Contractors who clear roadsides, power lines and field edges need a felling grapple for 10 to 20 t excavators. It must take hold of a standing tree, cut it off near the ground, keep it upright while the boom carries it clear of traffic or wires, and lay it down. It should also strip branches from a stem. Much of the wood is thin and has soil and grit in its bark. Thicker stems are usually clean.

The buyer is an attachment dealer, who fits each unit to one contractor's machine with his own coupler adapter. That adapter bolts to a flat upright face. Its M20 pairs are 480, 480, 662, 658 and 524 mm apart at 80, 240, 342, 470 and 550 mm above the ground line, and one M16 pair is 620 mm apart at 407 mm.

Loss of oil pressure or current must neither drop the tree nor start a cut. Nothing thrown by the cutting may reach the cab. Chips and snow must fall out.

The maker is a plate fabricator. Its press brake can't fold a closed frame, and it has no boring mill that takes a finished frame.

| Item | Target or limit |
|---|---|
| Trunk held | 500 kg |
| Gritty stems cut | 250 mm hardwood, 300 mm softwood |
| Clean stems cut | 400 mm |
| Cut through 250 mm | 3 s at most |
| Stump | 100 mm at most |
| Opening between gripping tips | 700 mm at least |
| Grip on a 400 mm stem, at 200 bar | 10 kN at least |
| Overall height | 1,600 mm at most |
| Mass without adapter | 550 kg |
| Oil | 200 to 250 bar, 80 to 100 L/min; two G 1/2 lines, G 3/8 drain |
| Current | 24 V, 34 W |
| Volume | 60 a year |
| Works cost | €15,000 at most |

---

**What the tree asks**

A green 400 mm trunk weighs about 110 kg a metre, so 500 kg is about 4.5 m of it. The hardest moment for the grip is when that trunk lies level. The hardest moment for the frame is the cut through 250 mm of beech, for which I allow 132 kN.

**Decisions**

1. **Two levels of grip.** One pair of jaws 316 mm high would have to hold the level trunk by a couple of 4.9 kN × 1.83 m / 0.316 m = 28 kN. A second pair 749 mm higher brings this down to 12 kN. So a folded box column, 382 mm wide, carries an upper grapple. It stands on eight M16 bolts and can be built aside.

2. **A knife for gritty stems, a saw for thick ones.** A chain alone would blunt in soil. If the force grows with the area cut, a knife for 400 mm needs 338 kN, a cylinder of about 190 mm bore and 6 s at 80 L/min. So the knife stops at 300 mm and a chain saw takes the rest. Both work through one slot, between the skirt at 44 mm and the throat wall at 95 mm. The blade lies at 46 to 65 mm and the chain at 80 to 88 mm.

3. **Knife drive.** The beech's middle lies 333 mm from the knife's pivot, so the cut needs 132 kN × 0.333 m = 44 kN m. A 120 mm cylinder gives 226 kN at 200 bar. On a 220 mm crank that is 50 kN m in mid-cut, 44 at its start and 46 at its end. It pushes to cut, so the full bore works. The full 283 mm stroke takes 3.2 L, or 2.4 s at 80 L/min. The edge is 381 mm long and runs from 185 to 509 mm from the pivot; a seated 300 mm stem lies between 195 and 495 mm. The blade is 19 mm wear steel with a 15° bevel on both faces, so that the wood doesn't steer it.

4. **An anvil behind the throat.** At stall on 250 bar the knife pushes with about 186 kN, half of it on the throat wall. A flat strut carries this to the rear plate. Its narrowest section is about 260 × 9.5 mm, so it sees 93 kN / 2,480 mm² = 38 MPa. At the same stall the base plate reaches an estimated 340 MPa and the knife's hub 350, which is about S355's yield, and any jammed blade can bring this. So the base plate is wear steel and the hub S690, which can be welded at the low preheat that the arm's wear steel bears.

5. **Saw.** The chain reaches 520 + 33 + 7 = 560 mm from the bar's pivot, and a 400 mm stem, which seats on the throat's flanks, ends at 546 mm. A 10 cc motor turns at 8,000 to 10,000 rpm on the given flow. With 11 teeth of 0.404 inch chain that is 30 to 38 m/s, without a gearbox. A shot guard, to be tested to ISO 11837, stands behind the sprocket, and a low wall closes the chain's plane toward the cab. Motor, spindle and swinging table leave downward as one cassette, once bar, shot guard and feed cylinder are off.

6. **One cylinder for each pair of jaws.** Two cylinders a pair would let the stem push one jaw aside, and would double the count. The cost aim settles it: one floating 70 mm cylinder joins the cranks of both jaws, and a flat link makes them turn against each other. Both grapples use the same cylinder. On a 400 mm stem the cranks' levers are 66 to 71 mm, and the jaws press on it 0.40 to 0.42 m from their pivots. The weaker jaw gets 77.0 kN × 0.066 m / 0.40 m = 12.7 kN at 200 bar, before friction. Friction of 0.1 in the pivots takes 0.1 × 77.0 kN × 0.025 m = 0.19 kN m, which leaves 12.2 kN; four times that friction, to allow for the other pins, would still leave 10.8 kN. A 63 mm bore would leave only 9.9 kN after the pivots.

7. **Fork and single jaw.** One jaw has a window through which the other passes, so they can close on thin stems. Their faces are 9.5 mm wear steel with ground edges for delimbing. The brake folds no closed frame, so a bar is welded in to close the window at its root.

8. **Stub pins.** The four jaws have four heights. Through pins would need four lengths; with short stubs one pin serves all eight ends. They go in from inside the jaw, as the knife works under the deck. Each carries up to an estimated 121 kN, or 121,000 / (50 × 55) = 44 MPa in its bronze bush. The price is that a stub bends the plates at its ends, by an estimated 540 to 750 MPa. S355 would yield, so the jaws' side plates, the deck and the top, seat and crown plates are wear steel of 450 HB, welded with preheat. The deck's stress round the two lowest stubs is to be tested. Harder plate doesn't make its welds last longer, so their fatigue life at these stresses must be worked out, and the plates thickened round the bosses if it falls short.

9. **Two oil lines for everything.** Line A closes both grapples. At 160 bar a sequence valve opens the way to the knife's and the saw's solenoid valves, which are shut without current. Line B draws the knife back first, if the knife's valve is switched on, and opens the jaws only past its own sequence valve. Load-holding valves on the jaw cylinders keep the grip. One coil takes 22 W and the chain oil pump 12 W, together 34 W; a switch therefore feeds only one coil at a time.

10. **Plate, not castings.** At 60 a year no pattern pays. The frame is laser-cut plate, its folded parts S355, with turned bosses. Each pair of bosses is welded in on a mandrel and honed in line with a portable hone, so no boring mill is needed.

**Making**

- Frame, column and jaws: laser-cut plate, folded where needed, welded. Link bars and the knife's tie are plasma-cut.
- Pins of the jaws, the knife and its cylinder: 42CrMo4, turned, induction hardened and ground.
- Valve block: 7075 aluminium, milled.
- Thrust washers: laser-cut bronze.
- Bought: cylinders, motor, bar, chain, sprocket, cartridge valves, pump, bushes, hose ends and screws.

**Hoses and wires**

Twelve hydraulic hoses run behind the throat, and the upper pair climbs inside the column, away from the tree. The chain oil tube hangs in a loop, for the bar's swing. Hand holes in the rear plate reach the hose ends.

**Assembly and service**

1. Weld and hone the frame, paint it, press in the bushes.
2. Raise the saw cassette, then fit feed cylinder, bar, chain and shot guard.
3. Slide in the knife and drop its pin; slide in its cylinder from the left.
4. Fit the valve block.
5. Fit fork with link, jaw cylinder, then single jaw. Crank pins drop through holes in the plate above. Fit the oil tank.
6. Build the upper grapple likewise, and bolt on its column.
7. Connect hoses, grease, bleed, set the valves.

With the bar swung out, a socket reaches its clamp screws through the saw plate.

**Check against the brief**

| Target | Verdict |
|---|---|
| 500 kg trunk | To be tested: worked out only for a 400 mm trunk; a thinner one of 500 kg is longer and pulls harder when level. At 300 mm it is 8.1 m long and loads the upper jaws with 4.9 kN × 3.6 m / 0.749 m = 24 kN, for which jaws and holding valves must be worked out |
| 250 / 300 mm gritty stems | The edge spans both, but the open blade stands about 1 mm inside a seated 300 mm stem, so its cylinder's anchor and stroke must change to open it wider; torque 50 against 44 kN m for beech; 300 mm of softwood may take 50 / 0.345 = 145 kN, 76% of beech's force for that area; wood force to be tested |
| 400 mm clean stems | Met in reach, but only by 14 mm, or 10 with the bar slid fully back for a new chain |
| 3 s | Met: 2.4 s at 80 L/min |
| Stump 100 mm | Met: about 56 mm with the knife, 88 mm at most with the saw |
| Opening 700 mm | Met: about 820 mm at the lower tips |
| Grip 10 kN | Met: 12.7 kN before friction, 12.2 kN at most after it, and 10.8 kN at four times the pivots' friction; to be tested |
| Height 1,600 mm | Met: 1,426 mm over the cap bolts |
| Mass 550 kg | Missed: estimated 634 kg |
| Oil ports, adapter bolts | Met |
| 24 V, 34 W | Met |
| Safe on loss of pressure or current | Provided by the valves; to be tested |
| Nothing thrown to the cab | Guards fitted; to be tested |
| Chips and snow | Windows in the base plate; to be tested |
| Branches stripped | Ground edges on the jaws' faces; to be tested |
| 60 a year | Suits cut and welded plate |
| €15,000 | Not shown, to be costed before release; served by one cylinder a grapple, shared cylinders and stubs, and plate without patterns |

Weak spots, accepted where no change is named:

- The extra 84 kg is the price of the second level and two cutters. Thinner, stronger plate must save what it can, to be worked out; the dealer is asked whether he takes the rest, and on which excavators it is safe.
- The strut's toe will bed in on the throat wall over a few millimetres.
- The jaw faces don't meet every stem together, so one of them first shifts it sideways; how far is to be tested.

**Open points**

The model below doesn't have the thinner, stronger plate yet.

- That plate, still to be worked out, holds up its release.
- So does the mass, until the dealer has answered.
- So do the knife's opening, the welds' life, the level 300 mm trunk and the costing.

design.py (build123d, millimetres) builds the pieces and their assembly, and ends with product, the parts list, where each made piece names the folder of its shop programs. Its other words: bodies: what moves as one, the first standing still; joins: how the copies of a body hold; joints: a tree, each at 0 in the pose drawn; flexible: thin and springy; loops: pins that close a linkage; couples: gears, screws, belts and cables; cables: drawn only; order: each copy with the way it comes from, and how far; show: about six seconds of the product at work; stands: false if it is held, hung or bolted down; mounted: what a wall, door or bench holds; part_of: the larger machine; in_place: wound, tied or threaded where it sits; carries: the load of its use; yearly: how many are made in a year; spec: the ratings, loads, sizes and flows of such a product; drives: what moves each axis; tools: tool points with their payload. Part 1 of 3:

FILE: design.py
"""Felling grapple for excavators: two pairs of delimbing jaws on a column, a swinging knife and a chain saw."""
import math
from collections import namedtuple

from build123d import *


# ---------------------------------------------------------------- stock
T2, T6, T8, T10, T13, T16, T19, T32, T38 = 1.9, 6.35, 7.94, 9.53, 12.7, 15.88, 19.05, 31.75, 38.1  # inch plate
BEND_R = {T6: 15, T8: 18, T10: 30, T13: 40}  # inside radius by thickness
SEAM = 0.1  # root gap where a cut edge meets a curved or folded face
FLOAT = 0.9  # end float of a jaw or the knife, which rests on its lower thrust washer
SHIM = 1  # one shim ring is drawn at each end; none to three take up what welding leaves
CIRCLIP_PLAY = 0.4  # under a circlip
PRESS = 0.06  # a bush is this much over its H7 seat, and its bore closes by nearly as much
CHAMFER = 1  # lead-in of pins, bores and bosses
M5, M6, M8, M10, M12, M16, M20, CLEAR = 5, 6, 8, 10, 12, 16, 20, 1  # screws, and the play in their holes
PITCH = {M5: 0.8, M6: 1, M8: 1.25, M10: 1.5, M12: 1.75, M16: 2, M20: 2.5}
Wheel = namedtuple("Wheel", "x y r")  # a round that an outline runs about
Groove = namedtuple("Groove", "d z width")  # for a circlip
Thread = namedtuple("Thread", "d pitch drill deep")
G14, G38, G12 = Thread(13.16, 1.337, 11.8, 13), Thread(16.66, 1.337, 15, 13), Thread(20.96, 1.814, 19, 15)  # ISO 228 ports
G1, M16_FINE, UN12 = Thread(33.25, 2.309, 30.75, 14), Thread(16, 1.5, 14.5, 12), Thread(26.99, 2.117, 25, 19)  # the last is 1 1/16-12 UN


def polar(r, angle, about=(0, 0)):
    return about[0] + r * math.cos(math.radians(angle)), about[1] + r * math.sin(math.radians(angle))


def heading(a, b):
    return math.degrees(math.atan2(b[1] - a[1], b[0] - a[0]))


def turned(point, angle, origin=(0, 0)):
    return polar(math.hypot(*point[:2]), heading((0, 0), point) + angle, origin)


# ---------------------------------------------------------------- heights
HEIGHT = 1400
BASE_TOP = 44  # the stump's height under the knife
SLOT_TOP = 95  # lower edge of the throat wall
DECK_TOP = 319
LOWER_ROOM, UPPER_ROOM = 163, 128  # from a grapple's middle to the frame's plates
UPPER_Z = 1231
BASE_Z, DECK_Z = BASE_TOP - T16, DECK_TOP - T16
LOWER_Z = DECK_TOP + LOWER_ROOM
TOP_Z = LOWER_Z + LOWER_ROOM
FOOT_Z = TOP_Z + T19
SEAT_Z, CROWN_Z = UPPER_Z - UPPER_ROOM - T19, UPPER_Z + UPPER_ROOM  # undersides of the head's two plates

# ---------------------------------------------------------------- jaw pivots and pins
PIVOT_X = 245
PIVOT_PIN, BUSH_D, BUSH_L, BOSS_D, BOSS_L = 50, 55, 55, 80, 56
CAP_D, CAP_HOLE, CAP_T, CAP_GAP, CAP_BOLT, CAP_THREAD_L = 82, 22, 8, 1.8, M20, 31
GREASE_Z, GREASE_WAY, GREASE_BORE = 21.5, 190, 13  # nipple: from the boss's inner end, its bearing, the bore in the plate's edge for a slim coupler
CRANK_PIN, SPACER_D, RAM_PIN = 35, 50, 60  # in the jaws, and in the knife cylinder's eyes
NIPPLE_GUARD_D, NIPPLE_GUARD_WALL, NIPPLE_GUARD_L = 28.575, 3.175, 20  # a short tube round the nipple that stands over the top plate
PLAY, SLIDE, RUN = 0.2, 0.1, 0.05  # under size: the greased pins of 50 to 70, the pins in wrapped bushes, the feed cylinder's stubs
FLAG_SCREW = M10
Flag = namedtuple("Flag", "pin head reach tail t screw")
PIVOT_FLAG, CRANK_FLAG = Flag(PIVOT_PIN, 32, 48, 12, T8, FLAG_SCREW), Flag(CRANK_PIN, 24, 38, 12, T6, FLAG_SCREW)
ANCHOR_FLAG, ROD_FLAG = Flag(RAM_PIN, 44, 88, 17, T10, M12), Flag(RAM_PIN, 37, 70, 12, T6, FLAG_SCREW)
STUB_L = T8 + T13 + T2 + SHIM + FLOAT + BOSS_L + CAP_GAP

# ---------------------------------------------------------------- jaws (x along the jaw from its pivot, z from its middle)
# gap, rib: middle to side plate at the root and at the ribs; face: its height; root: where it begins; short: the ribs end this far before its tip
Jaw = namedtuple("Jaw", "x z turn gap rib face root short")
LOWER_FORK, LOWER_SINGLE = Jaw(-PIVOT_X, LOWER_Z, -116, 135, 106, 316, 130, 12), Jaw(PIVOT_X, LOWER_Z, -42, 111, 31, 158, 72, 6)
UPPER_FORK, UPPER_SINGLE = Jaw(-PIVOT_X, UPPER_Z, -112, 100, 69, 238, 130, 12), Jaw(PIVOT_X, UPPER_Z, -35, 76, 25, 112, 118, 44)
CRANK_R = 75
FORK_CRANK, SINGLE_CRANK = polar(CRANK_R, 152), polar(CRANK_R, 197)
FORK_LINKS = {LOWER_FORK: polar(79, -1), UPPER_FORK: polar(91, 17)}
SWINGS = {LOWER_FORK: [-1, 79], LOWER_SINGLE: [-86, 1], UPPER_FORK: [-1, 76], UPPER_SINGLE: [-92, 3]}  # as far as the cylinder turns them
FORK_HEEL, SINGLE_HEEL = (-69, -86), (-32, 106)
HEEL_D, HEEL_WALL, HEEL_HOLE, HEEL_LOBE, RING_R = 88.9, 6.35, 68, 64, 62
FORK_FLAG_WAY, SINGLE_FLAG_WAY, LINK_FLAG_WAY = 290, 270, 270  # where the flags' tails point
FORK_CRANK_WAY, SINGLE_CRANK_WAY = heading(FORK_CRANK, FORK_HEEL), heading(SINGLE_CRANK, SINGLE_HEEL) + 10
FORK_FACE = [(LOWER_FORK.root, -20), (352, -20), (578, 75), (612, 162)]  # its back
SINGLE_FACE = [(223, -45), (389, -112), (482, -217)]  # its front, from the first bend on
FORK_RAMP, SINGLE_RAMP = (168, 318), (76, 196)
BOSS_OUT = LOWER_ROOM - LOWER_FORK.gap - T13 - T2 - SHIM - FLOAT  # how far a fork's boss stands inward of its plate
GREASE_IN = GREASE_Z - BOSS_OUT
GREASE_OUT_Z = BOSS_OUT + T19 + SEAM + NIPPLE_GUARD_D / 2  # the lower fork's nipples stand clear of top plate and deck
FORK_BACK = [(150, -120), (325, -97), (592, 42, 70), (630, 138, 12)]  # outer edge of a side plate
SINGLE_BACK, RIB_TIP = [(58, 92), (212, 92, 25), (420, -62, 150)], 18
WINDOW_ROOT, TIP_BAR, TIP_R, EDGE_BEVEL = 48, 62, 20, 7
SINGLE_ROOT_H, SINGLE_ROOT_L, SINGLE_TAPER_L = 220, 55, 141  # the lower single jaw's face is higher at its root
FORK_WEB = [polar(HEEL_D / 2 + SEAM, 0, (FORK_HEEL[0], FORK_HEEL[1] - T8 / 2)), (128, FORK_HEEL[1] - T8 / 2), (158, -23.35)]
WEB_WAY, WEB_RUN = -35, 58  # a single jaw's web leaves its heel this way
WEB_END = polar(T8 / 2, WEB_WAY + 90, polar(HEEL_D / 2 + SEAM, WEB_WAY, SINGLE_HEEL))
RIB_END, DRAIN = 45, 25  # the fork's middle plate runs on as a rib; corner cut from a web
HORN_X, HORN_Y = 33, -36  # inside the web the rib curls round a stub pin's flag, and the link's lug is welded to this horn
MIDDLE_Z, MIDDLE_T, STACK, LUG_R = 7, T16, 67, 34  # middle plate's underside and thickness; middle to the spacers' faces
EYE_D, EYE_BUSH_D, EYE_BUSH_L = 62, 39, 40
EYE_Z = MIDDLE_Z + MIDDLE_T + 1
EYE_L = STACK - 1 - EYE_Z
LINK_W, LINK_KNEE_W, LINK_KNEE, LINK_NECK = 46, 58, (215, 40), (60, 26, 100)  # the neck lets a stub pin's flag pass
JAW_RAM_Z = (MIDDLE_Z - STACK) / 2


def on_jaw(jaw, point):
    return turned(point, jaw.turn, (jaw.x, 0))


def face_path(single):
    return [(single.root, SINGLE_FACE[0][1]), *SINGLE_FACE]


def web_path(single):
    return [(single.root - SEAM, SINGLE_FACE[0][1] + 5), polar(WEB_RUN, WEB_WAY, WEB_END), WEB_END]


def link_length(fork, single):
    return math.dist(on_jaw(fork, FORK_LINKS[fork]), on_jaw(single, SINGLE_CRANK))


# ---------------------------------------------------------------- knife (x, y from its pivot, as it stands shut)
KNIFE = (300, -90)
KNIFE_SWING, KNIFE_CRANK_R, KNIFE_CRANK_WAY = 80, 220, 50
KNIFE_CRANK = polar(KNIFE_CRANK_R, KNIFE_CRANK_WAY)
KNIFE_PIN, KNIFE_PIN_L, KNIFE_BUSH_D, KNIFE_BUSH_L = 70, 320, 75, 90  # the lower bush bears 220 kN in a full cut, 35 MPa
KNIFE_BOSS_D, KNIFE_BOSS_L, KNIFE_COLLAR_L = 100, 36, 20
HUB_D, HUB_BORE = 110, 73.025  # tube of 2 7/8 inch bore
KNIFE_Z = BASE_TOP + 2
HUB_L = DECK_TOP - KNIFE_COLLAR_L - T2 - SHIM - FLOAT - KNIFE_Z
LEVER_Z, LEVER_GAP = KNIFE_Z + T19 + T38, 148
LEVER_BOSS_D, LEVER_BOSS_L = 100, 32  # the bosses stand inward of their plates, with a fillet weld there
LEVER_LUG = Wheel(*polar(KNIFE_CRANK_R - 11, KNIFE_CRANK_WAY), 74)  # set toward the hub, so that it passes the guard wall
LEVER_TOP = LEVER_Z + 2 * T16 + LEVER_GAP
KNIFE_RAM_Z = LEVER_Z + T16 + LEVER_GAP / 2
ROD_EYE_L, ROD_GREASE_WAY = LEVER_TOP - LEVER_Z - 2 * LEVER_BOSS_L - 2, -70  # its nipple faces the opening beside the nose tube
NOSE, NOSE_D, NOSE_WALL, NOSE_LOBE = (101, -159), 127, 6.35, 83
ROD_FLAG_WAY, HUB_GREASE_WAY = 255, 0
KNIFE_HEAD_R, KNIFE_EAR_R, KNIFE_EARS = 61, 72, (10, -70)
ANCHOR, ANCHOR_WAY, ANCHOR_BOSS_D = (-588, 58), 32, 76
ANCHOR_EYE_L = 190
ANCHOR_BOSS_L, ANCHOR_COLLAR_L = KNIFE_RAM_Z - ANCHOR_EYE_L / 2 - 1 - BASE_Z, DECK_TOP - KNIFE_RAM_Z - ANCHOR_EYE_L / 2 - 1
ANCHOR_PIN_L, ROD_PIN_L = 298, LEVER_TOP + ROD_FLAG.t - LEVER_Z + 2
ANCHOR_GREASE_L, GREASE_HOLE, GREASE_CROSS = 48, 5, 4  # from the nipple on the anchor pin's head to the cylinder's eye
TIE_EDGE = [(-32, -38), (-38, -156, 8), (9, -156, 8), (134, 72, 12), (20, 72, 8), (20, 40)]  # half round the hub, on the side that the saw doesn't sweep
ARM_EAR = [(156, 86, 30), (10, 85, 200)]  # carries the tie's rear end
BLADE_JOINT = [(-196, -44), (-130, 131)]  # butt weld of blade and arm; the edge begins short of a seated stem of 300
WELD_BEVEL, WELD_ANGLE = 7, 60  # its double V, and the groove round the hub under the arm
BLADE_EDGE = [BLADE_JOINT[1], (-505, 62)]
BLADE_BACK = [(-497, -56, 25), (-405, -44, 60), (-300, -15, 120)]
BLADE_BEVEL, BLADE_LAND = 15, 0.5  # on both faces, so that the wood doesn't steer it and it rides up over the skirt
BLADE_RISE = (T19 - BLADE_LAND) / 2

# ---------------------------------------------------------------- frame
V_APEX, V_ANGLE = -105, 15.5  # the shallow V that the trunk lies in


def vee(x):
    return x, V_APEX - abs(x) * math.tan(math.radians(V_ANGLE))


THROAT = [(-268, -432), vee(-102), vee(0), vee(102), (235, -268)]
SLOT_MOUTH = (150, 42)  # the slot opens toward the left prong's tip
SPINE = [vee(-78), vee(0), vee(78)]
REAR_Y, REAR_HALF, WING_R = 225, 280, 66
GUARD = [(586, -136), (604, -10), (505, 160), (290, REAR_Y - 8)]  # round the knife's lever
POST, POST_D, POST_WALL = (-508, -118), 69.85, 6.35
SIDE_WALL = [polar(POST_D / 2 + SEAM, -64, POST), (-428, -278)]
PRONG_WAY = heading(*THROAT[:2])
BROW_ROOT, BROW_TIP = polar(1.8, -50, SIDE_WALL[1]), polar(T10, PRONG_WAY + 90, polar(28, PRONG_WAY, THROAT[0]))
BROW_WAY = heading(BROW_ROOT, BROW_TIP)
BROW = [BROW_ROOT, polar(-SEAM - T8 / 2 / abs(math.tan(math.radians(PRONG_WAY - BROW_WAY))), BROW_WAY, BROW_TIP)]
BROW_Z = (222, 196, 140)  # its lower edge, over the opening beside the left prong's tip
TOE, TOE_BEVEL, TOE_LAND = [(-342, -414), (-286, -433)], 19, 9  # a ground bevel rises 7 at most, so the toe keeps a thicker land
REAR_EDGE = [(REAR_HALF, 0, 10), (REAR_HALF, 200), (390, 295, 8), (390, 446, 8), (370, 461), (335, 545, 160), (143, FOOT_Z - 4, 20)]
REAR_NOTCH = Wheel(392, 335, 26)
ADAPTER_HOLES = [(329, 470, 22), (310, 407, 18), (331, 342, 22), (262, 550, 22), (240, 240, 22), (240, 80, 22)]
HAND_HOLES = [(0, 200, 390, 150), (-58, 395, 190, 100)]  # to the hoses and their ends, well over the chain's plane
HOSE_SLOT = (-60, 150, 160, 128)
STRUT_Z, STRUT_FLANK, STRUT_EDGE = SLOT_TOP + 12, 70, [(140, -100, 40), (50, 10, 120), (50, 145, 70), (230, REAR_Y - 14, 10), (230, REAR_Y)]  # backs the throat wall as an anvil
STRUT_FOOT = (10 - REAR_HALF, REAR_Y)  # the knife drives the stem to the left, so this edge runs straight; a socket reaches the adapter's nut under it
REAR_GUARD, REAR_GUARD_H = [(-590, 114), (-REAR_HALF - 2, REAR_Y - 8)], 66  # closes the chain's plane toward the cab
TOP_EDGE = [(205, -178, 30), (245, -100, 60), Wheel(PIVOT_X, 0, 55), (228, 108, 40), (140, REAR_Y)]

# ---------------------------------------------------------------- column and head
COLUMN_HALF, COLUMN_REAR = 191, 6
SHELL = [(-COLUMN_HALF, COLUMN_REAR), vee(-COLUMN_HALF), vee(0), vee(COLUMN_HALF), (COLUMN_HALF, COLUMN_REAR)]
NOTCH_HALF, NOTCH_H = 84, 18
BACK_HALF = [(COLUMN_HALF - T8 - SEAM, COLUMN_REAR - 4), (72, COLUMN_REAR - 4), (54, 232), (SEAM / 2, 232)]
FOOT_BOLT, FOOT_BOLTS = M16, [(126, 42), (94, 100), (90, 160)]
FRONT_BOLT = (46, -62)  # from below
HEAD_EDGE = [(122, -165, 30), (186, -168, 35), (228, -95, 80), Wheel(PIVOT_X, 0, 51), (232, 96, 40), (125, 178, 15)]
HEAD_BACK_Y, HEAD_BACK_HALF = 160, 112
COLUMN_EYE, COLUMN_EYE_HOLE, COLUMN_EYE_X = Wheel(28, 14, 24), 20, 172  # behind the shell's lower corners

# ---------------------------------------------------------------- saw (x along the parked bar)
SAW, SAW_WAY, SAW_SWING = (-316, -238), 42, 90
HATCH_R, HATCH_LAP, HATCH_LOBES = 100, 8, [Wheel(86, 0, 42), Wheel(*polar(92, -SAW_SWING), 20)]
SAW_SCREWS = [polar(116, way) for way in (50, 125, 205, 322)]
SPINDLE_D, SAW_BUSH_D, SAW_BUSH_L, SAW_HUB_D, SAW_HUB_L = 40, 44, 30, 63, 32
TABLE_TOP, SHELF_Z, SHELF_POST_D = 68, 121, 25
SHELF_POSTS, MOTOR_BOLTS = [polar(84, 51), polar(84, 223)], [polar(56, 110), polar(56, 290)]
POST_SPIGOT_D, POST_SPIGOT_L, SHELF_HOLE = 16, 6, 12.2  # these centre the motor over the spindle; the posts are plug welded from below
MOTOR_SPIGOT, MOTOR_SHAFT, MOTOR_Z = 80, 20, SHELF_Z + T13
FEED_R, FEED_PIN, FEED_POST_D, FEED_EYE_L = 72, 16, 25, 20
FEED_CRANK, CATCHER, CATCHER_D, CATCHER_L = polar(FEED_R, 179), polar(58, 240), 14, 24
FEED_ANCHOR, FEED_Z = (-417, 62), TABLE_TOP + 2
FEED_ANCHOR_L, FEED_PIN_L, FEED_STUB_L = FEED_Z - BASE_Z, FEED_Z - TABLE_TOP + T13, FEED_EYE_L + 4.5
FEED_GROOVE = Groove(15.2, FEED_EYE_L + CIRCLIP_PLAY, 1.1)  # DIN 471 16 x 1
SPINDLE_L, SPINDLE_GROOVE = TABLE_TOP - BASE_Z + T10, Groove(37.5, T10 + T2 + SAW_HUB_L + CIRCLIP_PLAY, 1.85)  # DIN 471 40 x 1.75
SHELF_THREAD = (M12, 22)
BAR_BOLTS, BAR_L, BAR_BELLY, SPROCKET_R, CHAIN_H, CHAIN_W = [(60, 0), (95, 0)], 520, (200, 45), 33, 7, 8  # 0.404 inch chain
BAR_Z = TABLE_TOP + T13  # the pad lifts the bar so far that the chain slips on under the sprocket
BAR_SLACK, BAR_TRAVEL = 4, 12  # the bar slides back so far for a new chain, and out so far as that wears
TENSION_PEG, PEG_D, PEG_TIP_D, PEG_TIP_L, TENSION_SCREW_L = (78, -21), 12, 8, 5, 45  # the screw draws the peg along the pad, and the peg the bar
PAD_END, PAD_HALF, TENSION_HOLE = 114, 34, 6.5
SHOT_GUARD_WAY, SHOT_GUARD_R, SHOT_GUARD_ENDS, SHOT_GUARD_TOP = 191, 92, (-55, 110), 112  # ISO 11837 chain shot guard, behind the sprocket
SHOT_FLANGE, SHOT_SCREWS = (48, 25), [(61, -32), (61, 10)]  # its flange on the shelf: inner edge and end
OIL_HOLE = (95, 24)  # chain oil passes through the clamp into the bar's groove here
CHAIN_Z = BAR_Z + T6 / 2
MOTOR_PORTS = [((72, 20, 138), (1, 0, 0), G12), ((72, -20, 138), (1, 0, 0), G12),  # pressure, return
               ((72, -18, 107), (1, 0, 0), G38), ((72, 18, 107), (1, 0, 0), G38),  # drain, supply of the bar valve
               ((14, 42, 132), (0, 1, 0), G14), ((46, 42, 132), (0, 1, 0), G14)]  # feed out and in

# ---------------------------------------------------------------- hydraulics
Ram = namedtuple("Ram", "bore rod tube closed stroke barrel pin eye base_eye rod_eye block ports thread")
JAW_RAM = Ram(70, 40, 80, 360, 190, 322, CRANK_PIN, 60, STACK + MIDDLE_Z - 2, STACK + MIDDLE_Z - 2, (42, 95, 70, 31), [(56, 15), (56, -15)], G38)
KNIFE_RAM = Ram(120, 56, 140, 747, 283, 480, RAM_PIN, 90, ANCHOR_EYE_L, ROD_EYE_L, (210, 280, 116, 38), [(96, 18), (96, -18)], G12)
FEED_RAM = Ram(32, 20, 40, 251, 100, 205, FEED_PIN, 30, FEED_EYE_L, FEED_EYE_L, (122, 177, 0, 32), [(135, 0), (164, 0)], G14)
ROD_NIPPLE = (*polar(KNIFE_RAM.eye / 2, ROD_GREASE_WAY), 0), (*polar(1, ROD_GREASE_WAY), 0)  # feeds the knife cylinder's rod eye between its bushes
LEAST_PRESSURE, BAR_PRESSURE, FEED_PRESSURE = 200, 250, 60
BLOCK, BLOCK_AT = (220, 76, 150), (-58, REAR_Y - 38, 545)
BX, BY, BZ = (size / 2 for size in BLOCK)
ROW, GALLERY = 15, 15  # line A's galleries lie this far before the block's middle, line B's behind it; their bore
LINE_A, LINE_B, SAW_LINE, KNIFE_LINE = 38, -15, -5, -51  # heights of the galleries behind the four cartridges
CAVITY_SEAT, CAVITY_SEAT_ANGLE, CAVITY_SIDE = 29.2, 15, 26.6  # SAE size 12 two-way cavity: the O-ring's cone, depth of the side port
CAVITY_STEP, CAVITY_LEAD, CAVITY_NOSE, CAVITY_L, CAVITY_DRILL = 35, 30, 22.225, 46.4, 22  # its lead-in cone and the reamed land for the nose seal
BLOCK_SCREWS, BLOCK_SCREW_HOLE, BLOCK_SINK = [(-54, 61), (-54, -28), (62, 30), (92, -56)], M10 + CLEAR, (18, 11)
RIGHT, LEFT, UP, DOWN, BACK, FRONT = (1, 0, 0), (-1, 0, 0), (0, 0, 1), (0, 0, -1), (0, 1, 0), (0, -1, 0)
Port = namedtuple("Port", "at out thread deep")  # deep: of the gallery that is drilled through it
PORT_DRILL_L, OUTLET_PITCH = 20, 22
OUTLET_X = [-54 + k * OUTLET_PITCH for k in range(6)]
PORTS = {
    "line A": Port((12, BY, LINE_A), BACK, G12, 56), "line B": Port((-10, BY, LINE_B), BACK, G12, 26), "drain": Port((OUTLET_X[5], BY, -50), BACK, G38, 26),
    "lower close": Port((BX, -ROW, 56), RIGHT, G38, 79), "lower open": Port((BX, ROW, 30), RIGHT, G38, 30),
    "upper close": Port((OUTLET_X[4], -ROW, BZ), UP, G38, 40), "upper open": Port((BX - CAVITY_SIDE, ROW, BZ), UP, G38, BZ - LINE_B),
    "knife cut": Port((OUTLET_X[0], -ROW, -BZ), DOWN, G12, 27), "knife open": Port((OUTLET_X[1], ROW, -BZ), DOWN, G12, 63),
    "saw run": Port((OUTLET_X[2], -ROW, -BZ), DOWN, G12, 73), "saw return": Port((OUTLET_X[3], ROW, -BZ), DOWN, G12, 63),
    "bar supply": Port((OUTLET_X[4], -ROW, -BZ), DOWN, G38, 116), "saw drain": Port((OUTLET_X[5], ROW, -BZ), DOWN, G38, 28),
    "gauge": Port((CAVITY_SIDE - BX, -ROW, BZ), UP, G38, BZ - KNIFE_LINE)}  # plugged; it joins the side ports of the three cartridges on the left
CAVITIES = {
    "cut sequence": Port((-BX, -ROW, LINE_A), LEFT, UN12, 146), "release sequence": Port((BX, ROW, LINE_B), RIGHT, UN12, 144),
    "knife": Port((-BX, -ROW, KNIFE_LINE), LEFT, UN12, 59), "saw": Port((-BX, -ROW, SAW_LINE), LEFT, UN12, 103)}
LINE_HOLES = {"line A": 42, "line B": 42, "drain": 34}  # in the rear plate, for a socket on each adapter
COIL_D, COIL_L, HOSE_END_L = 44, 50, 38
SOCKET_AT = (-262, 432)

# ---------------------------------------------------------------- chain oil tank of 1.8 litres, on the deck behind the single jaw
TANK, TANK_WALL, TANK_AT, TANK_WAY = (180, 114.3, 101.6), 3.175, (500, 53), 122
TANK_LIFT, TANK_FOOT, TANK_LAP, TANK_SCREW_X = 23, 50, 4, 36
TANK_PORT, FILLER_X, FILLER_HOLE, NECK_D, NECK_L = (36, 14), 50, 32, 39.5, 20
PUMP_D, PUMP_L, RING_T, GROMMET_D, GROMMET_AT, LEAD_D = 28, 80, 1.5, 20, (60, 194), 6

# ---------------------------------------------------------------- grease nipple DIN 71412 A
GREASE_NIPPLE_D = 6  # thread, major diameter
GREASE_NIPPLE_DEEP = 5.5  # length of the thread
GREASE_NIPPLE_AF = 7  # hexagon, across flats
GREASE_NIPPLE_BODY = 3  # height of the hexagon
GREASE_NIPPLE_ANGLE = 0  # the head's lean from the thread's axis
GREASE_NIPPLE_Z = 3  # height at which the head's axis leaves the thread's
GREASE_NIPPLE_OUT = 0  # along the head's axis to its foot
GREASE_NIPPLE_HEAD = 6.5  # diameter of the head's bead, which the coupler grips

# ---------------------------------------------------------------- P-clip for the pump's lead and tube
CLIP_D = 6  # diameter of the cable, pipe or hose that it holds
CLIP_W = 12  # width of the steel band
CLIP_T = 0.8  # thickness of the band
CLIP_LINER = 1.5  # thickness of the rubber under the band
CLIP_BEND = 1.5  # inner radius of the upper leg's bend
CLIP_HOLE = 5.3  # screw hole
CLIP_HX = 11.5  # from the bundle's axis to the screw
CLIP_END = 17.5  # from the bundle's axis to the legs' end
CLIP_RUN = 4.0  # straight rubber on the lower leg
CLIP_ARC = 275  # how far the rubber goes round the loop
CLIP_WIDE = 14.4  # width over the rubber
CLIP_AXIS, CLIP_LEGS = CLIP_D / 2 + CLIP_LINER + CLIP_T, 2 * CLIP_T + 0.2  # heights of the lead and of the screw's seat
LEAD_CLIPS, TUBE_CLIP = [(-170, 412), (235, 400)], (235, 356)  # on the rear plate


# ================================================================ sketches
def outline(*corners):
    """A plate's outline, anticlockwise: corners (x, y), rounded corners (x, y, radius), and Wheels that it runs about."""
    wheels = [c if isinstance(c, Wheel) else Wheel(c[0], c[1], 0) for c in corners]
    ways = [heading(a, b) + math.degrees(math.asin((a.r - b.r) / math.dist(a[:2], b[:2]))) for a, b in zip(wheels, wheels[1:] + wheels[:1])]
    with BuildSketch() as sketch:
        with BuildLine():
            for k, (a, b) in enumerate(zip(wheels, wheels[1:] + wheels[:1])):
                Line(polar(a.r, ways[k] - 90, a), polar(b.r, ways[k] - 90, b))
                if a.r:
                    wrap = (ways[k] - ways[k - 1]) % 360
                    ThreePointArc(*[polar(a.r, ways[k - 1] - 90 + wrap * part, a) for part in (0, 0.5, 1)])
        make_face()
        for corner in corners:
            if len(corner) == 3 and not isinstance(corner, Wheel):
                fillet(sketch.vertices().sort_by_distance((corner[0], corner[1], 0))[0], corner[2])
    return sketch.sketch


def both_sides(half):
    """The corners of a right half, then those of the left."""
    return [*half, *[Wheel(-c.x, c.y, c.r) if isinstance(c, Wheel) else (-c[0], *c[1:]) for c in reversed(half)]]


def beside(path, t, d):
    """The line at d to the left of a folded plate's path, with its radii; the metal, t thick, lies left of the path."""
    ways = [heading(a, b) for a, b in zip(path, path[1:])]
    line = [polar(d, ways[0] + 90, path[0])]
    for point, before, after in zip(path[1:], ways, ways[1:]):
        bend = (after - before + 180) % 360 - 180
        line.append((*polar(d / math.cos(math.radians(bend / 2)), before + bend / 2 + 90, point), BEND_R[t] + (t - d if bend > 0 else d)))
    return [*line, polar(d, ways[-1] + 90, path[-1])]


def strip(path, t, wider=0):
    """The section of a folded plate."""
    return outline(*beside(path, t, -wider), *reversed(beside(path, t, t + wider)))


def facet(path, k):
    """The upright plane of a folded plate's k-th flat: x along the path, y up."""
    way = heading(path[k], path[k + 1])
    return Plane(origin=(*path[k][:2], 0), x_dir=(*polar(1, way), 0), z_dir=(*polar(1, way - 90), 0))


def flag_outline(flag, at=(0, 0), way=0, wider=0):
    return outline(Wheel(*at, flag.head + wider), Wheel(*polar(flag.reach, way, at), flag.tail + wider))


def holes(d, *centres):
    with BuildSketch() as sketch:
        with Locations(*[c[:2] for c in centres]):
            Circle(d / 2)
    return sketch.sketch


def facing(point, way):
    return Location(Plane(origin=point, z_dir=way))


def place(point, z, angle=0):
    return Location((*point[:2], z), (0, 0, angle))


def hung(point, z, angle=0):
    """Upside down."""
    return place(point, z, angle) * Rot(180, 0, 0)


ON_BASE, UNDER = (Align.CENTER, Align.CENTER, Align.MIN), (Align.CENTER, Align.CENTER, Align.MAX)


# ================================================================ families of pieces
def plate(t, shape, *cutouts):
    with BuildPart() as part:
        with BuildSketch():
            add(shape)
            for cutout in cutouts:
                add(cutout, mode=Mode.SUBTRACT)
        extrude(amount=t)
    return part.part


def folded(path, t, height):
    with BuildPart() as part:
        extrude(strip(path, t), amount=height, dir=UP)
    return part.part


def tube(d, wall, length):
    with BuildPart() as part:
        with BuildSketch():
            Circle(d / 2)
            Circle(d / 2 - wall, mode=Mode.SUBTRACT)
        extrude(amount=length)
    return part.part


def sleeve(d, bore, length, edge=CHAMFER):
    with BuildPart() as part:
        with BuildSketch():
            Circle(d / 2)
            Circle(bore / 2, mode=Mode.SUBTRACT)
        extrude(amount=length)
        chamfer(part.edges().filter_by(GeomType.CIRCLE), edge)
    return part.part


def bush(d, bore, length):
    return sleeve(d + PRESS, bore, length, 0.5)


def pin(d, length, play=PLAY):
    with BuildPart() as part:
        Cylinder((d - play) / 2, length, align=ON_BASE)
        chamfer(part.edges().filter_by(GeomType.CIRCLE), CHAMFER)
    return part.part


def drilled(d, deep):
    """The room that a twist drill leaves, down from z = 0."""
    with BuildPart() as room:
        with BuildSketch(Plane.XZ):
            Polygon((0, 0), (0, -deep - d / 2 / math.tan(math.radians(70))), (d / 2, -deep), (d / 2, 0), align=None)
        revolve(axis=Axis.Z)
    return room.part


def tapped(d, deep):
    with BuildPart() as room:
        add(drilled(round(d - PITCH[d] + 0.01, 1), deep + 3 * PITCH[d]))
        Cylinder(d / 2, deep, align=UNDER)
    return room.part


def flag(size):
    return plate(size.t, flag_outline(size), holes(size.pin + SEAM, (0, 0)), holes(size.screw + CLEAR, (size.reach, 0)))


def groove(size):
    with BuildPart() as room:
        with BuildSketch(Plane.XY.offset(size.z)):
            Circle(size.d)
            Circle(size.d / 2, mode=Mode.SUBTRACT)
        extrude(amount=size.width)
    return room.part


def post(d, length, tip_d, tip_l):
    """A round post with a thinner tip; its shoulder is at z = 0."""
    with BuildPart() as part:
        Cylinder(d / 2, length, align=UNDER)
        Cylinder(tip_d / 2, tip_l, align=ON_BASE)
        chamfer(part.edges().group_by(Axis.Z)[0] + part.edges().group_by(Axis.Z)[-1], CHAMFER)
    return part.part


def feed_post(length):
    """A stub for the feed cylinder's eye."""
    with BuildPart() as part:
        add(post(FEED_POST_D, length, FEED_PIN - RUN, FEED_STUB_L))
        add(groove(FEED_GROOVE), mode=Mode.SUBTRACT)
    return part.part


# ================================================================ lower frame
def on_saw(point):
    return turned(point, SAW_WAY, SAW)


def on_knife(point):
    return KNIFE[0] + point[0], KNIFE[1] + point[1]


def on_tank(x, y):
    return turned((x, y), TANK_WAY, TANK_AT)


def housing_outline(*prong):
    """Base plate and deck are alike but for the tip of the left prong."""
    return outline(*beside(THROAT, T10, T10 + SEAM), (594, -146, 8), (616, -8, 40), (506, 186, 40),
                   (REAR_HALF + 20, REAR_Y), (-REAR_HALF, REAR_Y), Wheel(*ANCHOR, WING_R), *prong)


def access_holes(fork, single):
    """The crank pins drop through these."""
    return [flag_outline(CRANK_FLAG, on_jaw(jaw, crank), jaw.turn + way, 2) for jaw, crank, way in ((fork, FORK_CRANK, FORK_CRANK_WAY), (single, SINGLE_CRANK, SINGLE_CRANK_WAY))]


TANK_SCREWS = [on_tank(side * (TANK[0] / 2 + TANK_SCREW_X), 0) for side in (1, -1)]
PIVOTS = [(-PIVOT_X, 0), (PIVOT_X, 0)]
TOE_EDGE = [polar(60, heading(TOE[1], TOE[0]), TOE[0]), polar(40, heading(*TOE), TOE[1])]


def run_out(edge):
    """A bevel's edge, drawn on past both ends."""
    return [polar(-20, heading(*edge), edge[0]), polar(20, heading(*edge), edge[1])]


def wedge(edge, land, angle, t):
    """What a bevel takes from a plate whose metal lies left of the edge."""
    way, reach = heading(*edge), (t + 1 - land) / math.tan(math.radians(angle))
    with BuildPart() as room:
        with BuildSketch(Plane(origin=(*edge[0], 0), x_dir=(*polar(1, way + 90), 0), z_dir=(*polar(1, way), 0))):
            Polygon((-5, land), (0, land), (reach, t + 1), (-5, t + 1), align=None)
        extrude(amount=math.dist(*edge))
    return room.part


def double_wedge(edge, rise, angle, t):
    with BuildPart() as room:
        add(wedge(run_out(edge), t - rise, angle, t))
        mirror(about=Plane.XY.offset(t / 2))
    return room.part


def make_base_plate():
    with BuildPart() as part:
        with BuildSketch():
            add(housing_outline((*TOE[0], 30), TOE[1]))
            add(holes(KNIFE_BOSS_D + 2 * SEAM, KNIFE), mode=Mode.SUBTRACT)
            add(holes(ANCHOR_BOSS_D + 2 * SEAM, ANCHOR), mode=Mode.SUBTRACT)
            add(holes(FEED_POST_D + 2 * SEAM, FEED_ANCHOR), mode=Mode.SUBTRACT)
            for lobe in HATCH_LOBES:  # the saw's hatch
                add(outline(Wheel(*SAW, HATCH_R), Wheel(*on_saw(lobe), lobe.r)), mode=Mode.SUBTRACT)
            add(holes(M10, *map(on_saw, SAW_SCREWS)), mode=Mode.SUBTRACT)
            add(outline((-295, 57, 70), (130, 10, 60), (340, 60, 40), (250, 205, 80), (-275, 205, 60)), mode=Mode.SUBTRACT)  # lets chips and snow out
            add(outline((400, -160, 35), (568, -108, 35), (570, -10, 35), (485, 140, 35), (385, 160, 35)), mode=Mode.SUBTRACT)  # likewise under the lever
        extrude(amount=T16)
        add(wedge(TOE_EDGE, TOE_LAND, TOE_BEVEL, T16), mode=Mode.SUBTRACT)
    return part.part


def make_deck():
    with BuildPart() as part:
        with BuildSketch():
            add(housing_outline((-438, -284, 60)))
            add(holes(BOSS_D + 2 * SEAM, *PIVOTS), mode=Mode.SUBTRACT)
            add(holes(KNIFE_BOSS_D + 2 * SEAM, KNIFE), mode=Mode.SUBTRACT)
            add(holes(ANCHOR_BOSS_D + 2 * SEAM, ANCHOR), mode=Mode.SUBTRACT)
            add(holes(M12, polar(ANCHOR_FLAG.reach, ANCHOR_WAY, ANCHOR), *[polar(KNIFE_EAR_R, a, KNIFE) for a in KNIFE_EARS]), mode=Mode.SUBTRACT)
            add(holes(M10, *TANK_SCREWS), mode=Mode.SUBTRACT)
            add(holes(GROMMET_D, GROMMET_AT), mode=Mode.SUBTRACT)
            add(flag_outline(ROD_FLAG, on_knife(KNIFE_CRANK), ROD_FLAG_WAY, 3), mode=Mode.SUBTRACT)  # the rod pin drops through here
            with Locations(HOSE_SLOT[:2]):
                RectangleRounded(*HOSE_SLOT[2:], 20, mode=Mode.SUBTRACT)
            with Locations(place(on_tank(-38, -8), 0, TANK_WAY)):  # lightens it under the tank
                RectangleRounded(90, 80, 25, mode=Mode.SUBTRACT)
        extrude(amount=T16)
    return part.part


def make_skirt():
    return folded(THROAT, T10, BASE_TOP)


def make_throat_wall():
    with BuildPart() as part:
        add(folded(THROAT, T10, DECK_TOP - SLOT_TOP))
        with BuildSketch(facet(THROAT, 0)):
            Polygon((0, 0), (SLOT_MOUTH[0], 0), (0, SLOT_MOUTH[1]), align=None)
        extrude(amount=-T10, mode=Mode.SUBTRACT)
    return part.part


def make_throat_strut():
    """It carries the cut from the throat wall's lower edge to the rear plate."""
    left_end, left, apex, right, right_end = beside(THROAT, T10, T10 + SEAM)
    toes = [polar(STRUT_FLANK, heading(corner, end), corner) for corner, end in ((left, left_end), (right, right_end))]
    heels = [polar(24, heading(*flank) + 90, toe) for toe, flank in zip(toes, (THROAT[:2], THROAT[3:]))]
    return plate(T10, outline(heels[0], toes[0], left, apex, right, toes[1], heels[1], *STRUT_EDGE, STRUT_FOOT))


def make_rear_guard():
    length = math.dist(*REAR_GUARD)
    return plate(T6, outline((0, 0), (length, 0), (length, REAR_GUARD_H), (0, REAR_GUARD_H, 20)))


def make_guard_wall():
    return folded(GUARD, T6, DECK_Z - BASE_TOP)


def make_lower_spine():
    return folded(SPINE, T13, 2 * LOWER_ROOM)


def make_post():
    return tube(POST_D, POST_WALL, DECK_Z - BASE_TOP)


def make_side_wall():
    length, height = math.dist(*SIDE_WALL), DECK_Z - BASE_TOP
    return plate(T10, outline((0, 0), (length, 0), (length, height - 14), (length - 14, height), (0, height)))


def make_brow_plate():
    length, (near, middle, far) = math.dist(*BROW), (z - DECK_Z for z in BROW_Z)
    return plate(T8, outline((0, near), (0.7 * length, middle, 150), (length, far), (length, 0), (0, 0)))


def make_rear_plate():
    """x across, y up."""
    with BuildPart() as part:
        with BuildSketch():
            add(outline(*both_sides(REAR_EDGE)))
            add(holes(2 * REAR_NOTCH.r, REAR_NOTCH, (-REAR_NOTCH.x, REAR_NOTCH.y)), mode=Mode.SUBTRACT)
            for x, z, d in ADAPTER_HOLES:  # for the coupler adapter's M16 and M20 bolts
                add(holes(d, (x, z), (-x, z)), mode=Mode.SUBTRACT)
            add(holes(M10, *[(BLOCK_AT[0] + x, BLOCK_AT[2] + z) for x, z in BLOCK_SCREWS]), mode=Mode.SUBTRACT)
            add(holes(M16_FINE.d, SOCKET_AT), mode=Mode.SUBTRACT)
            add(holes(M5, *[(x, z + CLIP_HX) for x, z in (*LEAD_CLIPS, TUBE_CLIP)]), mode=Mode.SUBTRACT)
            for name, d in LINE_HOLES.items():  # the carrier's three lines
                add(holes(d, (BLOCK_AT[0] + PORTS[name].at[0], BLOCK_AT[2] + PORTS[name].at[2])), mode=Mode.SUBTRACT)
            for x, z, wide, high in HAND_HOLES:
                with Locations((x, z)):
                    RectangleRounded(wide, high, 40, mode=Mode.SUBTRACT)
        extrude(amount=T16)
    return part.part


def pivot_plate(shape, *cutouts):
    """A plate of the head with two pivot bosses; the left one's nipple is reached through the edge."""
    with BuildPart() as part:
        add(plate(T19, shape, holes(BOSS_D + 2 * SEAM, *PIVOTS), *cutouts))
        with Locations(facing((*polar(BOSS_D / 2 - 5, GREASE_WAY, PIVOTS[0]), GREASE_IN), (*polar(1, GREASE_WAY), 0))):
            Cylinder(GREASE_BORE / 2, BOSS_D, align=ON_BASE, mode=Mode.SUBTRACT)
    return part.part


RISER = outline((-50, -20, 30), (50, -20, 30), (46, 216, 12), (-46, 216, 12))  # the upper hoses pass here


def make_top_plate():
    return plate(T19, outline((*vee(0), BEND_R[T13]), vee(80), *both_sides(TOP_EDGE), vee(-80)), holes(BOSS_D + 2 * SEAM, *PIVOTS), *access_holes(LOWER_FORK, LOWER_SINGLE),
                 holes(FOOT_BOLT, *both_sides(FOOT_BOLTS)), holes(FOOT_BOLT + 2, *both_sides([FRONT_BOLT])), RISER)


def pivot_boss(nipple_z):
    with BuildPart() as part:
        add(sleeve(BOSS_D, BUSH_D, BOSS_L))
        with Locations(facing((0, 0, nipple_z), RIGHT)):
            Cylinder(GREASE_NIPPLE_D / 2, BOSS_D, align=ON_BASE, mode=Mode.SUBTRACT)
    return part.part


def make_pivot_boss():
    return pivot_boss(GREASE_Z)


def make_lower_fork_boss():
    return pivot_boss(GREASE_OUT_Z)


def make_nipple_guard():
    return tube(NIPPLE_GUARD_D, NIPPLE_GUARD_WALL, NIPPLE_GUARD_L)


def make_knife_boss():
    return sleeve(KNIFE_BOSS_D, KNIFE_PIN, KNIFE_BOSS_L)


def make_knife_collar():
    return sleeve(KNIFE_BOSS_D, KNIFE_PIN, KNIFE_COLLAR_L)


def make_anchor_boss():
    return sleeve(ANCHOR_BOSS_D, RAM_PIN, ANCHOR_BOSS_L)


def make_anchor_collar():
    return sleeve(ANCHOR_BOSS_D, RAM_PIN, ANCHOR_COLLAR_L)


def make_feed_anchor():
    return feed_post(FEED_ANCHOR_L)


# ================================================================ column and head
def make_column_shell():
    with BuildPart() as part:
        extrude(strip(SHELL, T8), amount=SEAT_Z - FOOT_Z, dir=UP)
        for k, middle, way in ((1, math.dist(*SHELL[1:3]), -1), (2, 0, 1)):  # the notch in the lower edge
            with BuildSketch(facet(SHELL, k)):
                Polygon(*[(middle + way * s, z) for s, z in ((-10, 0), (NOTCH_HALF, 0), (NOTCH_HALF - NOTCH_H, NOTCH_H), (-10, NOTCH_H))][::way], align=None)
            extrude(amount=2 * T8, both=True, mode=Mode.SUBTRACT)
    return part.part


def make_column_back():
    return folded(BACK_HALF, T6, SEAT_Z - FOOT_Z - T19)


def make_column_eye():
    """x runs back from the column's rear wall, y up from its lower edge."""
    return plate(T13, outline((0, 5), COLUMN_EYE, (0, COLUMN_EYE.y + COLUMN_EYE.r)), holes(COLUMN_EYE_HOLE, COLUMN_EYE))


def make_foot_plate():
    inside = beside(SHELL, T8, T8 + SEAM)
    ear = [(150, COLUMN_REAR + 2, 4), (152, 72, 20), (112, 185, 20), (62, 240, 10)]
    return plate(T19, outline(*inside, *both_sides(ear)), holes(FOOT_BOLT + 2, *both_sides(FOOT_BOLTS)), holes(FOOT_BOLT, *both_sides([FRONT_BOLT])), RISER,
                 holes(84, (122, -68), (-122, -68)))  # these lighten it


def head_outline(*rear):
    notch = beside(SPINE, T13, T13 + SEAM)
    side = [polar(SEAM, -V_ANGLE, notch[2]), polar(SEAM, -V_ANGLE, SPINE[2]), *HEAD_EDGE, *rear]
    return outline(notch[1], *both_sides(side))


def make_seat_plate():
    return pivot_plate(head_outline((62, 240, 10)), outline(Wheel(0, 55, 46), Wheel(8, 108, 49)))  # hose way


def make_crown_plate():
    return pivot_plate(head_outline(), *access_holes(UPPER_FORK, UPPER_SINGLE), outline(Wheel(-55, 55, 62), Wheel(5, 55, 62)))  # hand hole to the hose ends


def make_upper_spine():
    return folded(SPINE, T13, HEIGHT - SEAT_Z)


def make_head_back():
    return plate(T10, outline((-HEAD_BACK_HALF, 0), (HEAD_BACK_HALF, 0), (HEAD_BACK_HALF, 2 * UPPER_ROOM), (-HEAD_BACK_HALF, 2 * UPPER_ROOM)))


# ================================================================ jaws
def joggle(jaw, side):
    """A side plate seen from the side, as (x, z), with the metal left of the path; side is 1 for the top one."""
    start, end = FORK_RAMP if jaw.x < 0 else SINGLE_RAMP
    path = [(-200, side * jaw.gap), (start, side * jaw.gap), (end, side * jaw.rib), (700, side * jaw.rib)]
    return path[::side]


def side_plate(jaw, side, shape, *cutouts):
    with BuildPart() as part:
        with BuildSketch(Plane.XZ):
            add(strip(joggle(jaw, side), T13))
        extrude(amount=300, both=True)
        with BuildSketch():
            add(shape)
            for cutout in cutouts:
                add(cutout, mode=Mode.SUBTRACT)
        extrude(amount=200, both=True, mode=Mode.INTERSECT)
    return part.part


def fork_plate(jaw, side):
    seam = beside(FORK_FACE, T10, -SEAM)
    tip = polar(-jaw.short, heading(*FORK_FACE[2:]), seam[3])
    shape = outline(Wheel(*FORK_HEEL, HEEL_LOBE), (10, -112, 60), *FORK_BACK, tip, seam[2], seam[1], (seam[0][0] - 2, seam[0][1]),
                    Wheel(*FORK_LINKS[jaw], 36), Wheel(*FORK_CRANK, 40))
    pins, screws = [FORK_CRANK], [polar(PIVOT_FLAG.reach, FORK_FLAG_WAY)]
    if side > 0:
        pins += [FORK_LINKS[jaw]]
        screws += [polar(CRANK_FLAG.reach, FORK_CRANK_WAY, FORK_CRANK), polar(CRANK_FLAG.reach, LINK_FLAG_WAY, FORK_LINKS[jaw])]
    return side_plate(jaw, side, shape, holes(PIVOT_PIN, (0, 0)), holes(HEEL_HOLE, FORK_HEEL), holes(CRANK_PIN, *pins), holes(FLAG_SCREW, *screws))


def single_plate(jaw, side):
    seam, way = beside(face_path(jaw), T10, T10 + SEAM), heading(*SINGLE_FACE[1:])
    tip = polar(-jaw.short, way, seam[3])
    shape = outline(Wheel(*SINGLE_CRANK, 42), Wheel(0, -4, 62), (SINGLE_BACK[0][0], seam[0][1]), seam[1], seam[2], tip, (*polar(RIB_TIP, way + 90, tip), 10),
                    *reversed(SINGLE_BACK), Wheel(*SINGLE_HEEL, HEEL_LOBE))
    screws = [polar(PIVOT_FLAG.reach, SINGLE_FLAG_WAY)] + [polar(CRANK_FLAG.reach, SINGLE_CRANK_WAY, SINGLE_CRANK)] * (side > 0)
    return side_plate(jaw, side, shape, holes(PIVOT_PIN, (0, 0)), holes(HEEL_HOLE, SINGLE_HEEL), holes(CRANK_PIN, SINGLE_CRANK), holes(FLAG_SCREW, *screws))


def tip_corners(path, height):
    """What the two rounded corners take from a face's last flat."""
    length = math.dist(*path[-2:])
    with BuildSketch() as sketch:
        with Locations((length, 0)):
            Rectangle(2 * TIP_R, height + 2)
        with Locations((length - 2 * TIP_R, 0)):
            RectangleRounded(4 * TIP_R, height, TIP_R, mode=Mode.SUBTRACT)
    return sketch.sketch


def delimbing_edges(part, path, d):
    """The upper and lower edges along the line d to the left of the path."""
    with BuildLine() as line:
        FilletPolyline(*[p[:2] for p in beside(path, T10, d)], radius=BEND_R[T10] + T10)
    level = part.edges().group_by(Axis.Z)
    return [e for e in level[0] + level[-1] if line.line.distance_to(Vector((e @ 0.5).X, (e @ 0.5).Y)) < 0.01]


def fork_face(jaw):
    last = math.dist(*FORK_FACE[2:])
    with BuildPart() as part:
        extrude(strip(FORK_FACE, T10), amount=jaw.face / 2, dir=UP, both=True)
        chamfer(delimbing_edges(part, FORK_FACE, 0), EDGE_BEVEL)
        with BuildSketch(facet(FORK_FACE, 2)):
            add(tip_corners(FORK_FACE, jaw.face))
        extrude(amount=-T10, mode=Mode.SUBTRACT)
        window = [polar(-1, 0, FORK_FACE[0]), *FORK_FACE[1:3], polar(last - TIP_BAR, heading(*FORK_FACE[2:]), FORK_FACE[2])]
        extrude(strip(window, T10, 1), amount=jaw.rib - 1, dir=UP, both=True, mode=Mode.SUBTRACT)
    return part.part

def root_bar(jaw):
    # It closes the window at the fork's root; the brake folds no closed frame, so it is welded in
    half = jaw.rib - 1 - SEAM / 2
    return plate(T10, outline((0, -half), (WINDOW_ROOT, -half), (WINDOW_ROOT, half), (0, half)))


def single_face(jaw, root_h=0):
    path = face_path(jaw)
    with BuildPart() as part:
        extrude(strip(path, T10), amount=jaw.face / 2, dir=UP, both=True)
        chamfer(delimbing_edges(part, path, T10), EDGE_BEVEL)
        with BuildSketch(facet(path, 2)):
            add(tip_corners(path, jaw.face))
        extrude(amount=-T10, mode=Mode.SUBTRACT)
        if root_h:
            with BuildSketch(facet(path, 0)):
                add(outline((0, -root_h / 2), (SINGLE_ROOT_L, -root_h / 2, 60), (SINGLE_TAPER_L, -jaw.face / 2), (SINGLE_TAPER_L, jaw.face / 2),
                            (SINGLE_ROOT_L, root_h / 2, 60), (0, root_h / 2)))
            extrude(amount=-T10)
    return part.part


def fork_web(jaw):
    half, last = jaw.gap - SEAM / 2, math.dist(*FORK_WEB[1:])
    with BuildPart() as part:
        extrude(strip(FORK_WEB, T8), amount=half, dir=UP, both=True)
        with BuildSketch(facet(FORK_WEB, 0)):  # slot for the middle plate
            with Locations((0, MIDDLE_Z + MIDDLE_T / 2)):
                Rectangle(2 * (RIB_END + SEAM - FORK_WEB[0][0]), MIDDLE_T + 2 * SEAM)
        extrude(amount=-T8, mode=Mode.SUBTRACT)
        with BuildSketch(facet(FORK_WEB, 1)):  # water runs out here
            Polygon((last - DRAIN, -half), (last, -half), (last, DRAIN - half), align=None)
        extrude(amount=-T8, mode=Mode.SUBTRACT)
    return part.part


def single_web(jaw):
    path, half, (start, end) = web_path(jaw), jaw.gap - SEAM / 2, SINGLE_RAMP
    run = (jaw.root - start + 9) / -math.cos(math.radians(heading(*path[:2]))) if jaw.root > start else DRAIN
    drop = (jaw.root - start) * (jaw.gap - jaw.rib) / (end - start) + 1 if jaw.root > start else DRAIN
    with BuildPart() as part:
        extrude(strip(path, T8), amount=half, dir=UP, both=True)
        with BuildSketch(facet(path, 1)):  # slot for the middle plate
            with Locations((WEB_RUN, MIDDLE_Z + MIDDLE_T / 2)):
                Rectangle(2 * (RING_R - HEEL_D / 2), MIDDLE_T + 2 * SEAM)
        extrude(amount=-T8, mode=Mode.SUBTRACT)
        with BuildSketch(facet(path, 0)):  # follows the side plates' ramps
            Polygon((0, -half), (run, -half), (0, drop - half), align=None)
            mirror(about=Plane.XZ)
        extrude(amount=-T8, mode=Mode.SUBTRACT)
    return part.part


def link_bar(length):
    knee = LINK_KNEE
    ways = heading((0, 0), knee), heading(knee, (length, 0))
    mitre = LINK_KNEE_W / 2 / math.cos(math.radians((ways[0] - ways[1]) / 2))
    shape = outline(polar(LINK_W / 2, ways[0] - 90), (*polar(mitre, sum(ways) / 2 - 90, knee), 30), polar(LINK_W / 2, ways[1] - 90, (length, 0)),
                    polar(LINK_W / 2, ways[1] + 90, (length, 0)), (*polar(mitre, sum(ways) / 2 + 90, knee), 30), LINK_NECK, polar(LINK_W / 2, ways[0] + 90))
    return plate(T32, shape, holes(EYE_D + 2 * SEAM, (0, 0), (length, 0)))


def crank_pin_length(jaw):
    return 2 * jaw.gap + 25


def link_pin_length(jaw):
    return jaw.gap + T13 + T6 - MIDDLE_Z + CHAMFER


def crank_pin(jaw):
    return pin(CRANK_PIN, crank_pin_length(jaw), SLIDE)


def link_pin(jaw):
    return pin(CRANK_PIN, link_pin_length(jaw), SLIDE)


def spacer(jaw):
    return sleeve(SPACER_D, CRANK_PIN, jaw.gap - STACK)


def make_lower_fork_top_plate():
    return fork_plate(LOWER_FORK, 1)


def make_lower_fork_bottom_plate():
    return fork_plate(LOWER_FORK, -1)


def make_lower_fork_face():
    return fork_face(LOWER_FORK)


def make_lower_fork_root_bar():
    return root_bar(LOWER_FORK)


def make_lower_fork_web():
    return fork_web(LOWER_FORK)


def make_lower_fork_heel():
    return tube(HEEL_D, HEEL_WALL, 2 * LOWER_FORK.gap)


def make_lower_fork_spacer():
    return spacer(LOWER_FORK)


def make_lower_fork_pin():
    return crank_pin(LOWER_FORK)


def make_lower_single_top_plate():
    return single_plate(LOWER_SINGLE, 1)


def make_lower_single_bottom_plate():
    return single_plate(LOWER_SINGLE, -1)


def make_lower_single_face():
    return single_face(LOWER_SINGLE, SINGLE_ROOT_H)


def make_lower_single_web():
    return single_web(LOWER_SINGLE)


def make_lower_single_heel():
    return tube(HEEL_D, HEEL_WALL, 2 * LOWER_SINGLE.gap)


def make_lower_single_spacer():
    return spacer(LOWER_SINGLE)


def make_lower_single_pin():
    return crank_pin(LOWER_SINGLE)


def make_lower_link_pin():
    return link_pin(LOWER_FORK)


def make_upper_fork_top_plate():
    return fork_plate(UPPER_FORK, 1)


def make_upper_fork_bottom_plate():
    return fork_plate(UPPER_FORK, -1)


def make_upper_fork_face():
    return fork_face(UPPER_FORK)


def make_upper_fork_root_bar():
    return root_bar(UPPER_FORK)


def make_upper_fork_web():
    return fork_web(UPPER_FORK)


def make_upper_fork_heel():
    return tube(HEEL_D, HEEL_WALL, 2 * UPPER_FORK.gap)


def make_upper_fork_spacer():
    return spacer(UPPER_FORK)


def make_upper_fork_pin():
    return crank_pin(UPPER_FORK)


def make_upper_single_top_plate():
    return single_plate(UPPER_SINGLE, 1)


def make_upper_single_bottom_plate():
    return single_plate(UPPER_SINGLE, -1)


def make_upper_single_face():
    return single_face(UPPER_SINGLE)


def make_upper_single_web():
    return single_web(UPPER_SINGLE)


def make_upper_single_heel():
    return tube(HEEL_D, HEEL_WALL, 2 * UPPER_SINGLE.gap)


def make_upper_single_spacer():
    return spacer(UPPER_SINGLE)


def make_upper_single_pin():
    return crank_pin(UPPER_SINGLE)


def make_upper_link_pin():
    return link_pin(UPPER_FORK)


def make_fork_middle_plate():
    web = FORK_HEEL[1]
    shape = outline(Wheel(*FORK_HEEL, RING_R), (0, web - 26, 30), (RIB_END, web - 14), (RIB_END, HORN_Y), (HORN_X, HORN_Y), (HORN_X, web + 20, 15),
                    (-34, -44, 20), Wheel(*FORK_CRANK, LUG_R))
    return plate(MIDDLE_T, shape, holes(HEEL_D + 2 * SEAM, FORK_HEEL), holes(CRANK_PIN, FORK_CRANK))


def make_single_middle_plate():
    shape = outline(Wheel(*SINGLE_CRANK, LUG_R), (-30, 30, 20), Wheel(*SINGLE_HEEL, RING_R))
    return plate(MIDDLE_T, shape, holes(HEEL_D + 2 * SEAM, SINGLE_HEEL), holes(CRANK_PIN, SINGLE_CRANK))


def link_lug(fork):
    """It fills the corner between the middle plate's rib, the web's two legs and the root bar."""
    _, corner, end = beside(FORK_WEB, T8, T8 + SEAM)
    toe, x, y = polar(-1, heading(corner, end), end), RIB_END + SEAM, HORN_Y + SEAM
    shape = outline((HORN_X, y), (x, y), (x, corner[1]), corner, toe, (FORK_FACE[0][0] - 2, toe[1]), Wheel(*FORK_LINKS[fork], LUG_R))
    return plate(MIDDLE_T, shape, holes(CRANK_PIN, FORK_LINKS[fork]))


def make_lower_link_lug():
    return link_lug(LOWER_FORK)


def make_upper_link_lug():
    return link_lug(UPPER_FORK)


def make_lower_link_bar():
    return link_bar(link_length(LOWER_FORK, LOWER_SINGLE))


def make_upper_link_bar():
    return link_bar(link_length(UPPER_FORK, UPPER_SINGLE))


def make_link_eye():
    return sleeve(EYE_D, EYE_BUSH_D, EYE_L)


def make_stub_pin():
    """Its flag's end is at z = 0."""
    with BuildPart() as part:
        add(pin(PIVOT_PIN, STUB_L))
        with Locations((0, 0, STUB_L)):
            add(tapped(CAP_BOLT, CAP_THREAD_L), mode=Mode.SUBTRACT)
    return part.part


def make_pivot_flag():
    return flag(PIVOT_FLAG)


def make_crank_flag():
    return flag(CRANK_FLAG)


def make_pivot_cap():
    return sleeve(CAP_D, CAP_HOLE, CAP_T)


def make_pivot_washer():
    return plate(T2, holes(BOSS_D - 4, (0, 0)), holes(PIVOT_PIN + 0.2, (0, 0)))


# ================================================================ knife
def blade_blank():
    return plate(T19, outline(*BLADE_EDGE, *BLADE_BACK, BLADE_JOINT[0]))


def make_blade():
    with BuildPart() as part:
        add(blade_blank())
        add(double_wedge(BLADE_EDGE, BLADE_RISE, BLADE_BEVEL, T19), mode=Mode.SUBTRACT)
        add(double_wedge(BLADE_JOINT, WELD_BEVEL, WELD_ANGLE, T19), mode=Mode.SUBTRACT)
    return part.part


def knife_arm_blank():
    shape = outline(BLADE_JOINT[1], BLADE_JOINT[0], (-178, -49, 55), (-62, -180, 12), (14, -174, 40), *ARM_EAR)
    return plate(T19, shape, holes(HUB_D + 2 * SEAM, (0, 0)))


def make_knife_arm():
    with BuildPart() as part:
        add(knife_arm_blank())
        add(double_wedge(BLADE_JOINT[::-1], WELD_BEVEL, WELD_ANGLE, T19), mode=Mode.SUBTRACT)
        Cone(HUB_D / 2 + SEAM + WELD_BEVEL / math.tan(math.radians(WELD_ANGLE)), HUB_D / 2 + SEAM, WELD_BEVEL, align=ON_BASE, mode=Mode.SUBTRACT)
    return part.part


def make_knife_tie():
    return plate(T38, outline(*TIE_EDGE), holes(HUB_D + 2 * SEAM, (0, 0)))


def lever_plate(*cutouts):
    shape = outline(Wheel(0, 0, 80), (-48, -172, 20), Wheel(*NOSE, NOSE_LOBE), LEVER_LUG)
    return plate(T16, shape, holes(HUB_D + 2 * SEAM, (0, 0)), holes(LEVER_BOSS_D + 2 * SEAM, KNIFE_CRANK), *cutouts)
